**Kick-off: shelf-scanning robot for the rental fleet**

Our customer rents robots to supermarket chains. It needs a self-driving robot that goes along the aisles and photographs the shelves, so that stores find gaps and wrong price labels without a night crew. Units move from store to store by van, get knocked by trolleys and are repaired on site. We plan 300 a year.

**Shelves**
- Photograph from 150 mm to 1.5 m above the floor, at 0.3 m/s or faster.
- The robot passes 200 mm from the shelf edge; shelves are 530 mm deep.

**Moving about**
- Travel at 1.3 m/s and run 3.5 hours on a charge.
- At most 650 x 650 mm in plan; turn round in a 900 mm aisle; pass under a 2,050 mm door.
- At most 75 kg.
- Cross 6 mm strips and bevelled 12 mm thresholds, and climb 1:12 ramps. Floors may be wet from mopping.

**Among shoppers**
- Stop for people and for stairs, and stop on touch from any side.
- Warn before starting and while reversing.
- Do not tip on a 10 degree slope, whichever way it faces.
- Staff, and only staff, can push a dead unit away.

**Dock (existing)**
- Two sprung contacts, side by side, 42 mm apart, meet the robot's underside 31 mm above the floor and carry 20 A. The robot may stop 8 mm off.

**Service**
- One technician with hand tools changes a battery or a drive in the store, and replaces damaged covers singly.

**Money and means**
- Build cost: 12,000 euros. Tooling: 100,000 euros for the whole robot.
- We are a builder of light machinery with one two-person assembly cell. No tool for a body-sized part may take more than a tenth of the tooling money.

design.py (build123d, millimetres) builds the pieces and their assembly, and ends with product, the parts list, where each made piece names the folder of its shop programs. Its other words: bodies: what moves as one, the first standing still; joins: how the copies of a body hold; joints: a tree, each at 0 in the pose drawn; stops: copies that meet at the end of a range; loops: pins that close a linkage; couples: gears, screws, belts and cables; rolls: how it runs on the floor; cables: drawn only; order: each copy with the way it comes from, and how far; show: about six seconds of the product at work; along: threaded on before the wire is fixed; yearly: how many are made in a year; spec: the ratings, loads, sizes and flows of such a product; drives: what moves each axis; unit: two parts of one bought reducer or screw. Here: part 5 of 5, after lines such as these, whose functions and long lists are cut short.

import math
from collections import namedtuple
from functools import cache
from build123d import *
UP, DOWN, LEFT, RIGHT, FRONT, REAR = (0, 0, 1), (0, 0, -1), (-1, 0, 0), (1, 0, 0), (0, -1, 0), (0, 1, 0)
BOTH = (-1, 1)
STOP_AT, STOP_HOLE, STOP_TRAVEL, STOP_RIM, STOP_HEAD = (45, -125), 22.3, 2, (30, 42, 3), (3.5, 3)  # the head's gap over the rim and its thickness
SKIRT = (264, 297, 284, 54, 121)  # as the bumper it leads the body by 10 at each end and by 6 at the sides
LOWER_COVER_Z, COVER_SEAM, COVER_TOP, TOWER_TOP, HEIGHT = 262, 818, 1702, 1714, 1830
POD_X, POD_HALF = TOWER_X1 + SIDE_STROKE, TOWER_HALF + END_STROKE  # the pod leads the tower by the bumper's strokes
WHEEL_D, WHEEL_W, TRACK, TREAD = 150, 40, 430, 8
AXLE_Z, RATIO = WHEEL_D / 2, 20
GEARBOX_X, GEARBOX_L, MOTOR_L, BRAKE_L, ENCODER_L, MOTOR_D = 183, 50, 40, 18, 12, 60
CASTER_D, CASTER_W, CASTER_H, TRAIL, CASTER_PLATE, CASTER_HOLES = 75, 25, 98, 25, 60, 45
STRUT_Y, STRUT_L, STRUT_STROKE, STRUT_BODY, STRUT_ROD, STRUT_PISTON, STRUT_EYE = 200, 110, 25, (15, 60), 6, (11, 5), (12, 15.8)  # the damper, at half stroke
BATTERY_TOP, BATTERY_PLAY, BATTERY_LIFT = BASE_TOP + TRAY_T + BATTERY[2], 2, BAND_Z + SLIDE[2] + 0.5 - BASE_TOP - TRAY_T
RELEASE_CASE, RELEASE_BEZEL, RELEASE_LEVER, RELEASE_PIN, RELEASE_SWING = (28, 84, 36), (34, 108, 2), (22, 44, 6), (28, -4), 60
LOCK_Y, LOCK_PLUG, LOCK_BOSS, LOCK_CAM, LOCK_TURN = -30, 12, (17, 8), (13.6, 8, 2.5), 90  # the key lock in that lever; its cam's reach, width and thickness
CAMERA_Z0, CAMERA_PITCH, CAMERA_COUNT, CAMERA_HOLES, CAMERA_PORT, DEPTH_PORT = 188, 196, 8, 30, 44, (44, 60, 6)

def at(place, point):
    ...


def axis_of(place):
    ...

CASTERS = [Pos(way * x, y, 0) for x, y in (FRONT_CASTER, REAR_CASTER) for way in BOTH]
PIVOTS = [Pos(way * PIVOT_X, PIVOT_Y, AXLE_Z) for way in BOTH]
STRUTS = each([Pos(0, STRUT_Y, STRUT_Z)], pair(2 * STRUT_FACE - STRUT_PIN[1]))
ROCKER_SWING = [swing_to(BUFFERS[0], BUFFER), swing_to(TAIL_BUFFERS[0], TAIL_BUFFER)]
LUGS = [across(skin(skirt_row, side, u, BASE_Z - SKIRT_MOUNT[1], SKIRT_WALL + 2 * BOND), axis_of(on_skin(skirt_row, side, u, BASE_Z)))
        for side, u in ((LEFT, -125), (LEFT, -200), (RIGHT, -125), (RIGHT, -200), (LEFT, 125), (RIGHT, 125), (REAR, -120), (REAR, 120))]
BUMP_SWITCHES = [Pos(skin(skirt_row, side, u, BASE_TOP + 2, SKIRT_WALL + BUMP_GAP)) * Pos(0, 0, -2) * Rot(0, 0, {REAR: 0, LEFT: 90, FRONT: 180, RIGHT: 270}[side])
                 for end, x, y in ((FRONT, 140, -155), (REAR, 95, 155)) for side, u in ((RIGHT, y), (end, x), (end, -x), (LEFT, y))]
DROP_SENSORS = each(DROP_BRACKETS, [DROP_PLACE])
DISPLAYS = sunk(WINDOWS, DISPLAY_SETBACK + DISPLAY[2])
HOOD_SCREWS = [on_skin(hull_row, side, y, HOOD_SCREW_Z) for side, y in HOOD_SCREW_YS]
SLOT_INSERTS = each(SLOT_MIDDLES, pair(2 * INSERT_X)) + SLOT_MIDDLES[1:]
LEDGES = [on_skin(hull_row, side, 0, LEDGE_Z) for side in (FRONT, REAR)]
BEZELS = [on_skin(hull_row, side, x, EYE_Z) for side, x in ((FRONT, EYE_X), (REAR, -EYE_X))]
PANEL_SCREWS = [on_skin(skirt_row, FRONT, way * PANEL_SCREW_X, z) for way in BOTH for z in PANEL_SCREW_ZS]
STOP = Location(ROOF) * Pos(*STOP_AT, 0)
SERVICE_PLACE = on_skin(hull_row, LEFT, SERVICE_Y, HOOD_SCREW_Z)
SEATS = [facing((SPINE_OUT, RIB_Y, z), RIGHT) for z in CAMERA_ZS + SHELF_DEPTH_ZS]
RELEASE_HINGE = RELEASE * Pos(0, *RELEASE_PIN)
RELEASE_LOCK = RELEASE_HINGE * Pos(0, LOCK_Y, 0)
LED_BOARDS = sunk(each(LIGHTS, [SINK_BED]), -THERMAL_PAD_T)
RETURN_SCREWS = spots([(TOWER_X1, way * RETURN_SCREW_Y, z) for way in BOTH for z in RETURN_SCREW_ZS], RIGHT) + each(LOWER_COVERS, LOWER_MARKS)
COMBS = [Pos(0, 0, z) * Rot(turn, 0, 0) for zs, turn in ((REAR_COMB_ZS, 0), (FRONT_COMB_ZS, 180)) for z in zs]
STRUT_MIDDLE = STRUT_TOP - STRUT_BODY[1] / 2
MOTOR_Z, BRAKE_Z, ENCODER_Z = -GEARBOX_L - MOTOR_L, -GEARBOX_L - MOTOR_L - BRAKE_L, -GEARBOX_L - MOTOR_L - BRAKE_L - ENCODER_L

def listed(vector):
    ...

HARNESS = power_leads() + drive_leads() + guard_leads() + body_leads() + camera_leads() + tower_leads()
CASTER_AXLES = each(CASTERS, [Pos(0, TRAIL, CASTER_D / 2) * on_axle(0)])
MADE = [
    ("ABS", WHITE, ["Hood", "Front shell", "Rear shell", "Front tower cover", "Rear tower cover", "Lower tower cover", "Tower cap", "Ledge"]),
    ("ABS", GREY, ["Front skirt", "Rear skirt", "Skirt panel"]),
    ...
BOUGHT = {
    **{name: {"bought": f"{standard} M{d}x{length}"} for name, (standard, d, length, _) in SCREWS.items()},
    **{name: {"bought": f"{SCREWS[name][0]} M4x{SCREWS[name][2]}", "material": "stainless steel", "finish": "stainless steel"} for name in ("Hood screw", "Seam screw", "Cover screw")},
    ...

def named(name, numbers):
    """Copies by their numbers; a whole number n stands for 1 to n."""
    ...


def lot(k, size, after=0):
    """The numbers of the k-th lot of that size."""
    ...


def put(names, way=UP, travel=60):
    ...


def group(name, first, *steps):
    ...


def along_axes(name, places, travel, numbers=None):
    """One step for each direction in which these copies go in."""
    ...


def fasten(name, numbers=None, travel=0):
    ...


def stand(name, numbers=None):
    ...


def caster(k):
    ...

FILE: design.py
def drive_steps(k):
    out, back = ((LEFT, RIGHT), (RIGHT, LEFT))[k - 1]
    first, second = named("Bush", lot(k, 2))
    motor = [f"{name}-{k}" for name in ("Gearbox", "Gearbox output", "Motor stator", "Motor rotor", "Brake", "Encoder")]
    return [
        put(f"Caster riser-{k}", DOWN), *fasten("Riser bolt", lot(k, 2)), put(caster(k), DOWN), *fasten("Caster screw", lot(k, 4), CASTER_H + 10),
        group(f"pivot {k}", f"Pivot block-{k}", put(first, LEFT, 20), put(second, RIGHT, 20), put([f"Dowel-{k}", f"Diamond pin-{k}"], UP, 20)),
        put(f"@pivot {k}", DOWN), *fasten("Pivot screw", lot(k, 4)), put(f"Damper post-{k}"), *fasten("Damper post screw", lot(k, 2)),
        group(f"wheel {k}", f"Wheel hub-{k}", {"put": [f"Tyre-{k}"], "in_place": "poured"}),  # pressed and cured on the hub
        group(f"arm {k}", f"Caster arm-{k}", put(caster(k + 2), DOWN), *fasten("Caster screw", lot(k + 2, 4), CASTER_H + 10)),
        group(f"rocker {k}", f"Rocker-{k}", put(motor, back), *fasten("Gearbox screw", lot(k, 4)), put(f"@arm {k}", UP, 110), *fasten("Arm screw", lot(k, 3)),
              put([f"Buffer-{k}", f"Tail buffer-{k}"], UP, 10), put(f"@wheel {k}", out), put(f"End washer-{k}", out, 10), *fasten("Axle screw", [k])),
        put(f"@rocker {k}", DOWN, 160), put(f"Pivot pin-{k}", back), *fasten("Pin screw", [k]),
        put([f"Damper-{k}", f"Damper rod-{k}"], UP, 130), put(named("Damper pin", lot(k, 2)), back, 30),
    ]


def sensor_group(k, holder, way, part):
    return group(f"sensor {k}", holder, put(part, way, 10), *fasten("Sensor screw", lot(k, 2)))


def camera_steps(k):
    if k <= CAMERA_COUNT:
        return [group(f"camera {k}", f"Camera seat-{k}", put(f"Shelf camera-{k}", RIGHT, 10), *fasten("Camera screw", lot(k, 4)))]
    n = k - CAMERA_COUNT
    return [group(f"depth camera {n}", f"Shelf depth camera-{n}", *stand("Camera spacer", lot(n, 4))),
            group(f"camera {k}", f"Camera seat-{k}", put(f"@depth camera {n}", RIGHT, 10), *fasten("Camera screw", lot(k, 4)))]


def outward(place):
    return listed(axis_of(place))


def display_group(k, holder):
    return group(f"display {k}", holder, put(f"Display-{k}", outward(DISPLAYS[k - 1]), 20), *fasten("Display screw", lot(k, 4)))


BASE_STEPS = [
    {"put": ["Base plate-1"]}, *drive_steps(1), *drive_steps(2), put(named("Skirt mount", len(LUGS)), DOWN, 10),
    sensor_group(3, "Sensor bracket-3", REAR, "Rear guard sensor-1"), put("@sensor 3", DOWN), *fasten("Sensor bracket screw", lot(3, 2)),
    group("contacts", "Contact block-1", put(named("Charging contact", 2), DOWN, 25), put(named("Cable lug", 2), UP, 10), *fasten("Contact screw")),
    *stand("Contact spacer"), put("@contacts", DOWN), *fasten("Contact block screw"),
    put("Base grommet-1", UP, 15), put("Base comb-1"), put(named("Bump switch", len(BUMP_SWITCHES))), *fasten("Bump switch screw"),
    put(["Isolator-1", "Contactor-1", "Motor driver-1", "Charge guard-1"]), *fasten("Power part screw"),
    put(named("Levelling rod", 3), UP, 20), put(named("Levelling nut", 3), UP, 90), put(named("Levelling nut", lot(2, 3)), DOWN, 12), put(named("Levelling nut", lot(3, 3)), UP, 20),
    group("scanner", "Scanner plate-1", put("Laser scanner-1"), *fasten("Scanner screw")), put("@scanner"), put(named("Levelling nut", lot(4, 3)), UP, 12),
    put("Battery tray-1"), *stand("Strap spacer"),
    *stand("Neck spacer"), put("Skirt lid-1", UP, 130), put("Neck half-1", UP, 130), put("Neck half-2", UP, 130),
    *[group(f"drop sensor {k}", f"Drop bracket-{k}", put(f"Drop sensor-{k}", outward(place), 10), *fasten("Drop sensor screw", lot(k, 2))) for k, place in enumerate(DROP_SENSORS, 1)],
    group("light band", "Shell floor-1", put(["Front light band-1", "Rear light band-1"]), *fasten("Band screw"), put(["Front LED tape-1", "Rear LED tape-1"]),
          *[put(f"@drop sensor {k}") for k in range(1, 5)], *fasten("Drop bracket screw"), put(named("Battery slide", 2)), *fasten("Slide screw", travel=25)),
    put("@light band", UP, 110), *fasten("Neck screw"),
]
TOWER_STEPS = [
    *[step for k in range(1, len(SEATS) + 1) for step in camera_steps(k)],
    sensor_group(4, "Tower bracket-1", FRONT, "ToF sensor-3"), sensor_group(5, "Tower bracket-2", REAR, "ToF sensor-4"), sensor_group(6, "Tower bracket-3", FRONT, "Forward camera-1"),
    *[group(f"light {k}", f"Heat sink-{k}", put(f"Thermal pad-{k}", way, 30), put(f"LED board-{k}", way, 30), *fasten("Board screw", lot(k, 4, 10)),
            put(f"Lens tape-{k}", way, 30), put(f"Lens-{k}", way, 30))
      for k, way in enumerate(map(outward, LED_BOARDS), 1)],
    group("face", "Scan face-1", put(named("Face nut", len(RETURN_SCREWS)), LEFT, 10),
          *[put(f"@light {k}", LEFT) for k in range(1, 5)], *fasten("Heat sink screw"),
          put(["Camera window tape-1", "Light window tape-1"], RIGHT, 10), put(["Camera window-1", "Light window-1"], RIGHT, 10),
          put(["Brake release-1", "Brake release lever-1", "Brake release lock-1"], RIGHT), *fasten("Release screw"),
          put(["Power button-1", "Reset button-1", "Sounder-1"], RIGHT), put([*named("Button nut", 2), "Sounder nut-1"], LEFT, 40)),
    group("tower", "Spine-1", put("Tower foot-1", DOWN), *fasten("Spine bolt", [1, 2]), put("Gusset-1", FRONT), put("Gusset-2", REAR), *fasten("Gusset screw"),
          *fasten("Gusset bolt"), put(named("Lock nut", [3, 4]), REAR, 15), put(["Dowel-3", "Diamond pin-3"], DOWN, 20),
          *[put(f"@camera {k}", RIGHT) for k in range(1, len(SEATS) + 1)], *fasten("Seat screw"),
          put("@sensor 4", FRONT), put("@sensor 5", REAR), put("@sensor 6", FRONT), *fasten("Sensor bracket screw", lot(2, 6)),
          put(["Network switch-1", "USB hub-1"], REAR), *fasten("Network screw"),
          *stand("Board spacer", lot(1, 4, 6)), put("Tower board-1", FRONT), *fasten("Board screw", lot(1, 4, 6)),
          *stand("Tower spacer", range(1, 6)), *stand("Cover spacer"),
          put(named("Tower comb", 4), REAR, 20), put(named("Tower comb", [5, 6, 7]), FRONT, 20),
          put("Baffle-1"), *fasten("Spine bolt", [3, 4]), put("Grommet-1", UP, 15), put("Tower fan-1"), *fasten("Fan screw", lot(3, 4)), *stand("Tower spacer", lot(1, 3, 5)),
          put("@face", RIGHT), *fasten("Face screw")),
    put("@tower", UP, 240), *fasten("Foot bolt"),
]
FRAME_STEPS = [
    put(named("Post", 4), UP, 240), *fasten("Post bolt", lot(1, 4)), put(named("Slot nut", 4), UP, 240),
    group("computer deck", "Computer deck-1", put(named("Deck nut", 4), DOWN, 10)), put("@computer deck", LEFT, 400), *fasten("Deck screw"),
    put(named("Rubber mount", 4), UP, 10), put("Computer-1", UP, 240), *fasten("Computer screw"),
    sensor_group(1, "Sensor bracket-1", FRONT, "ToF sensor-1"), sensor_group(2, "Sensor bracket-2", REAR, "ToF sensor-2"),
    display_group(2, "Rear display bracket-1"),
    group("slot camera", "Slot bracket-1", put("Depth camera-1", FRONT, 10), *fasten("Sensor screw", lot(8, 2))),
    group("top deck", "Top deck-1", put("Grommet-2", UP, 15), put("Deck comb-1"), put("@slot camera"), *fasten("Sensor bracket screw", [13, 14]), put("Safety controller-1"), *fasten("Controller screw"),
          put("@sensor 1", DOWN), put("@sensor 2", DOWN),
          *fasten("Sensor bracket screw", lot(1, 4)), put("@display 2", DOWN), *fasten("Display screw", [11, 12]),
          put(named("Body fan", 2)), *fasten("Fan screw", lot(1, 8)), *stand("Board spacer", lot(1, 6)), put("Power board-1"), *fasten("Board screw", lot(1, 6))),
    {"put": ["@top deck"], "path": [[0, 0, 230], [-450, 0, 0]]}, *fasten("Post bolt", lot(2, 4)),
    put("Spine tie-1"), *fasten("Tie screw"), *fasten("Tie bolt"), {"put": named("Lock nut", 2), "path": [[0, 0, -20], [12, 0, 0], [0, -330, 0]]},
    {"put": ["Battery-1"], "path": [[0, 0, BATTERY_LIFT], [-350, 0, 0]]}, group("strap", "Battery strap-1", put(named("Battery pad", 2), DOWN, 20)),
    {"put": ["@strap"], "path": [[0, 0, 20], [0, -480, 0]]}, *fasten("Strap screw"),
]
COVER_STEPS = [
    group("front skirt", "Front skirt-1", put(named("Skirt lug", 4), UP, 150), put(["Left panel strip-1", "Right panel strip-1"], REAR, 30),
          *along_axes("Insert", PANEL_SCREWS, 12), put(named("Seam tab", [4, 5]), LEFT, 20), put(named("Front skirt rib", 2), REAR, 30)),
    group("rear skirt", "Rear skirt-1", put(named("Skirt lug", lot(2, 4)), UP, 150), put(named("Seam tab", [6, 7]), LEFT, 20), put("Rear skirt rib-1", FRONT, 30)),
    put("@front skirt", FRONT, 320), put("@rear skirt", REAR, 320), put(named("Lug washer", 8), DOWN, 10), *fasten("Lug screw"), put("Skirt panel-1", FRONT), *fasten("Panel screw"),
    group("pod", "Pod-1", put("Pod window-1", RIGHT, 10)), put("@pod", RIGHT), *fasten("Pod screw", travel=40),
    group("front tower cover", "Front tower cover-1", put("Front brow-1", FRONT, 20)), group("rear tower cover", "Rear tower cover-1", put("Rear brow-1", REAR, 20)),
    put("Lower tower cover-1", RIGHT, 120), put("Lower tower cover-2", RIGHT, 120), put("@front tower cover", FRONT, 140), put("@rear tower cover", REAR, 140), *fasten("Cover screw"), *fasten("Shelf side screw"),
    group("cap", "Tower cap-1", put(named("Insert", lot(2, 4)), UP, 10), put(named("Antenna", 2), DOWN, 30), put("Head bracket-1"), *fasten("Head screw", [3, 4]),
          put("Depth camera-2", RIGHT, 30), *fasten("Sensor screw", lot(7, 2))),
    put("@cap"), *fasten("Cap screw"), put("Head-1", UP, 120), *fasten("Head screw", [1, 2]),
    group("front shell", "Front shell-1", put(named("Seam tab", 3), RIGHT, 20), put("Ledge-1", outward(LEDGES[0]), 20), put("Sensor bezel-1", -axis_of(BEZELS[0]), 20),
          put("Front seam gasket-1")),
    group("rear shell", "Rear shell-1", put("Ledge-2", outward(LEDGES[1]), 20), put("Sensor bezel-2", -axis_of(BEZELS[1]), 20), put("Display pane-2", FRONT, 30),
          put("Rear seam gasket-1")),
    put("@front shell", FRONT, 330), put("@rear shell", REAR, 330), *fasten("Seam screw"),
    *[group(f"hood bracket {k}", f"Hood bracket-{k}", put(f"Hood nut-{k}", -axis_of(HOOD_SCREWS[k - 1]), 10)) for k in (1, 2, 3)],
    *[put(f"@hood bracket {k}") for k in (1, 2, 3)], *fasten("Hood bracket screw", travel=130), put(named("Slot insert", len(SLOT_INSERTS)), UP, 30), *fasten("Flange screw"),
    display_group(1, "Front display bracket-1"), put("@display 1"), *fasten("Display screw", [9, 10]),
    group("service well", "Service well-1", put("Service socket-1", outward(SERVICE_PLACE)), put("Service socket nut-1", -axis_of(SERVICE_PLACE), 40)),
    group("hood", "Hood-1", put("Display pane-1", REAR, 30), put(["Stop switch-1", "Stop button-1"], outward(STOP)), put("Stop switch nut-1", -axis_of(STOP), 50),
          put("@service well", -axis_of(SERVICE_PLACE), 30)),
    {"put": ["@hood"], "path": [[0, 0, 120], [-4, 0, 120], [-480, 0, 0]]}, *fasten("Hood screw"), put("Service cover-1", outward(SERVICE_PLACE), 25),
]

# Skirt and pod float as one ring on eight rubber mounts: 2 mm and 75 N on it from any side open a switch, and it lands on the base plate
# after END_STROKE or SIDE_STROKE, before an upright face reaches the light band or the tower's covers. Rubber alone guides it, so it is listed with the chassis
# Fans, laser scanner, focus drives, isolator, push buttons and bump switches move inside their cases and have no joints
SIDES = {1: "left", 2: "right"}
CORNERS = {1: "front left", 2: "front right", 3: "rear left", 4: "rear right"}
bodies, joints, joins = {"chassis": ["Base plate-1"]}, [], []
for k, side in SIDES.items():
    bodies[f"{side} rocker"] = [
        *(f"{name}-{k}" for name in ("Rocker", "Caster arm", "Pivot pin", "Pin screw", "Gearbox", "Motor stator", "Brake", "Encoder")), f"Caster plate-{k + 2}",
        f"Buffer-{k}", f"Tail buffer-{k}", f"Damper pin-{2 * k - 1}", *named("Arm screw", lot(k, 3)), *named("Gearbox screw", lot(k, 4)), *named("Caster screw", lot(k + 2, 4))]
    bodies[f"{side} wheel"] = [f"{name}-{k}" for name in ("Gearbox output", "Wheel hub", "Tyre", "End washer", "Axle screw")]
    bodies[f"{side} rotor"], bodies[f"{side} damper"], bodies[f"{side} damper rod"] = [f"Motor rotor-{k}"], [f"Damper-{k}"], [f"Damper rod-{k}"]
    joints += [
        {"name": f"{side} rocker", "type": "hinge", "on": "chassis", "moves": f"{side} rocker", "at": listed(PIVOTS[k - 1].position), "axis": RIGHT, "range": ROCKER_SWING,
         "holds_by": "load"},  # on a level floor both its wheels stand; it swings as they cross a sill or the foot of a ramp
        {"name": f"{side} wheel", "type": "hinge", "on": f"{side} rocker", "moves": f"{side} wheel", "at": [BOTH[k - 1] * TRACK / 2, 0, AXLE_Z], "axis": RIGHT},
        {"name": f"{side} rotor", "type": "hinge", "on": f"{side} rocker", "moves": f"{side} rotor", "at": [BOTH[k - 1] * (GEARBOX_X + MOTOR_Z + MOTOR_L / 2), 0, AXLE_Z], "axis": RIGHT},
        {"name": f"{side} damper", "type": "hinge", "on": "chassis", "moves": f"{side} damper", "at": listed(at(STRUTS[k - 1], (0, 0, STRUT_L))), "axis": RIGHT},
        {"name": f"{side} damper rod", "type": "slide", "on": f"{side} damper", "moves": f"{side} damper rod", "at": listed(at(STRUTS[k - 1], (0, 0, STRUT_MIDDLE))), "axis": UP},
    ]
    joins += [[f"Tyre-{k}", f"Wheel hub-{k}", "overmould"], [f"Buffer-{k}", f"Rocker-{k}", "glue"], [f"Tail buffer-{k}", f"Caster arm-{k}", "glue"]]
    joins += [[copy, f"Pivot block-{k}", "press"] for copy in (*named("Bush", lot(k, 2)), f"Dowel-{k}", f"Diamond pin-{k}")]
for k, corner in CORNERS.items():
    bodies[f"{corner} fork"], bodies[f"{corner} caster wheel"] = [f"Caster fork-{k}"], [f"Caster wheel-{k}"]
    joints += [
        {"name": f"{corner} swivel", "type": "hinge", "on": "chassis" if k < 3 else f"{SIDES[k - 2]} rocker", "moves": f"{corner} fork",
         "at": listed(CASTERS[k - 1].position + Vector(0, 0, CASTER_H - 10)), "axis": UP},
        {"name": f"{corner} caster wheel", "type": "hinge", "on": f"{corner} fork", "moves": f"{corner} caster wheel", "at": listed(CASTER_AXLES[k - 1].position), "axis": RIGHT},
    ]
bodies["stop button"], bodies["brake release"], bodies["release lock"] = ["Stop button-1"], ["Brake release lever-1"], ["Brake release lock-1"]
joints.append({"name": "brake release", "type": "hinge", "on": "chassis", "moves": "brake release", "at": listed(RELEASE_HINGE.position), "axis": FRONT,
               "range": [0, RELEASE_SWING], "after": {"release lock": LOCK_TURN}, "holds_by": ["Brake release-1", "Brake release lever-1"]})
joints.append({"name": "release lock", "type": "hinge", "on": "brake release", "moves": "release lock", "at": listed(RELEASE_LOCK.position), "axis": RIGHT,
               "range": [0, LOCK_TURN], "holds_by": ["Brake release lever-1", "Brake release lock-1"]})
joints.append({"name": "stop button", "type": "slide", "on": "chassis", "moves": "stop button", "at": listed(STOP.position), "axis": outward(STOP),
               "range": [-STOP_TRAVEL, 0], "holds_by": ["Stop switch-1", "Stop button-1"]})
# Under "press": the inserts are set hot and hold by their knurls, and the sheet nuts are clinched
# The other screws in tapped metal of the drives, casters and frame go in with thread-locker too
for kind, pairs in {
    "press": {"Tower foot-1": ["Dowel-3", "Diamond pin-3"], "Computer deck-1": named("Deck nut", 4), "Left panel strip-1": named("Insert", 2), "Right panel strip-1": named("Insert", [3, 4]),
              "Scan face-1": named("Face nut", len(RETURN_SCREWS)), "Tower cap-1": named("Insert", lot(2, 4)), "Contact block-1": named("Charging contact", 2),
              **{f"Hood bracket-{k}": [f"Hood nut-{k}"] for k in (1, 2, 3)}},
    "snap": {"Base plate-1": ["Base grommet-1"], "Baffle-1": ["Grommet-1"], "Top deck-1": ["Grommet-2"], "Service well-1": ["Service cover-1"]},
    "glue": {"Base plate-1": ["Base comb-1"], "Top deck-1": ["Deck comb-1"], "Spine-1": named("Tower comb", len(COMBS)), "Battery strap-1": named("Battery pad", 2),
             **{f"Gearbox output-{k}": [f"Axle screw-{k}"] for k in SIDES},  # thread-locker
             "Front skirt-1": [*named("Skirt lug", 4), *named("Seam tab", [4, 5]), *named("Front skirt rib", 2), "Left panel strip-1", "Right panel strip-1"],
             "Rear skirt-1": [*named("Skirt lug", lot(2, 4)), *named("Seam tab", [6, 7]), "Rear skirt rib-1"], "Pod-1": ["Pod window-1"],
             **{f"{holder}-{k}": [f"{held}-{k}"] for holder, held in (("Heat sink", "Thermal pad"), ("LED board", "Lens tape"), ("Lens tape", "Lens")) for k in range(1, 5)},
             "Front shell-1": [*named("Seam tab", 3), "Ledge-1", "Sensor bezel-1", "Front seam gasket-1"], "Rear shell-1": ["Ledge-2", "Sensor bezel-2", "Display pane-2", "Rear seam gasket-1"],
             "Hood-1": ["Display pane-1", "Service well-1"], "Front tower cover-1": ["Front brow-1"], "Rear tower cover-1": ["Rear brow-1"], "Tower cap-1": named("Antenna", 2),
             "Scan face-1": ["Camera window tape-1", "Light window tape-1"], **{f"{name} window tape-1": [f"{name} window-1"] for name in ("Camera", "Light")},
             "Front light band-1": ["Front LED tape-1"], "Rear light band-1": ["Rear LED tape-1"]},
}.items():
    joins += [[copy, holder, kind] for holder, held in pairs.items() for copy in held]

product = {
    "name": "Shelf-scanning inventory robot",
    "yearly": 300,
    "pieces": {**{name: {"folder": name.lower().replace(" ", "_"), "material": material, "finish": finish} for material, finish, names in MADE for name in names}, **BOUGHT},
    "bodies": bodies,
    "joins": joins,
    "joints": joints,
    "stops": [{"joint": f"{side} rocker", "at": angle, "between": [f"{name}-{k}", "Base plate-1"]} for k, side in SIDES.items() for name, angle in zip(("Buffer", "Tail buffer"), ROCKER_SWING)],
    "loops": [{"between": [f"{side} damper rod", f"{side} rocker"], "at": listed(STRUTS[k - 1].position), "axis": RIGHT} for k, side in SIDES.items()],
    "couples": [{"follows": f"{side} rotor", "drive": f"{side} wheel", "ratio": RATIO, "between": [f"Motor rotor-{k}", f"Gearbox output-{k}"], "unit": True} for k, side in SIDES.items()],
    # 0.41 N m at the motor through 20:1 at 90%; 166 turns a minute are 1.3 m/s.
    "drives": [{"joint": f"{side} wheel", "by": [f"Motor stator-{k}", f"Motor rotor-{k}"], "rated": 7, "peak": 14, "speed": 996, "brake": True} for k, side in SIDES.items()],
    "rolls": {"along": FRONT, "wheels": [*([f"{side} wheel", f"Tyre-{k}"] for k, side in SIDES.items()), *([f"{corner} caster wheel", f"Caster wheel-{k}"] for k, corner in CORNERS.items())]},
    # Rails. Battery, 25.6 V 60 A, switched on and off by the power button at its remote input; the pack tells the computer, and waits until that has shut down.
    #   It feeds, through the fused isolator, the contactor and the motor driver (2 x 20 A), and the power board (20 A at the peak of a flash).
    #   The power board gives 25.6 V, fused, to the computer (6 A), the network switch (2 A), the USB hub (1 A), the tower board (5.6 A in a flash) and the safety controller (0.5 A);
    #   25.6 V behind both force-guided relays to the contactor's coil, the two brakes (0.3 A each) and the tower board's 5 V regulator, without which the lights stay dark;
    #   12 V 3 A from its converter to the displays, fans, light bands, sounder and laser scanner. The safety controller feeds the drop sensors, the rear guard and the motor driver's logic.
    # Motors (orange, phases and Hall sensors) and encoders (grey): the motor driver, which has a blue CAN lead from the computer and a grey enable lead from the safety controller.
    # Safety controller (grey leads). Inputs: stop button (two channels), front and rear bumper, front and rear drop sensors, the scanner's three fields, the rear guard's field,
    #   the second output of each encoder, the brake release's switch, the reset button, the mirror contacts of relays and contactor, and the computer's heartbeat.
    #   Outputs: both relay coils, the brakes' transistor, the driver's enable, and the power board's four transistors for the sounder and the bands' red, green and blue.
    #   Every stop is latched, and reported to the computer on the blue lead. The stop button, a welded contact and the brake release want the reset button.
    #   It takes speed and direction from the encoders, and stops the robot above these limits, whatever the computer asks:
    #     0.05 m/s, which the bumper's stroke suits, with something in the near field, and after a bump or a seen edge, then only away from that end;
    #     ahead 0.4 m/s with the near field (300) clear, and 0.9 with the middle one (800) clear, which the drop sensors suit on a wet floor;
    #     1.3 m/s with the far field (1500) clear, and only while the computer reports level floor in the depth cameras;
    #     astern 0.05 m/s for the first 300, past the corners that the rear guard does not see, and then 0.3 while its field (600) is clear. The robot starts at 1 m/s2.
    #   Warnings: sounder and flashing amber for 2 s before each start and all the way astern; pulsing white and a soft tick under way; green at rest; red after a stop.
    #   At rest, on the dock and without a heartbeat the brakes are on.
    # Brake release: unlocked by its key, its two black Bowden cables open the brakes without any power, and stay so while the robot is pushed.
    # Shelf cameras and service socket (blue): PoE switch. Tower depth and time-of-flight sensors (blue): USB hub. Body sensors, scanner, displays, battery monitor, antennas: computer.
    # LED bars (black): tower board, which flashes them and triggers all eight cameras by the grey chain. Charging contacts (red, black): through the charge guard to the battery's charge input, 20 A.
    "cables": HARNESS,
    # The cables are plugged in as their ends are fitted, before the covers go on
    "order": BASE_STEPS + TOWER_STEPS + FRAME_STEPS + COVER_STEPS,
    "show": [
        {"light": True, "seconds": 0.5},
        {"move": {"roll": 800}, "seconds": 3, "steady": True},
        {"move": {f"{corner} swivel": 180 for corner in CORNERS.values()}, "seconds": 0.8},
        {"move": {"roll": 400}, "seconds": 1.5},
    ],
    "spec": {"size": [POD_X + SKIRT[0], SKIRT[1] + SKIRT[2], HEIGHT], "grams": 60000, "volts": 25.6, "watts": 300, "run_hours": 3.5},
}
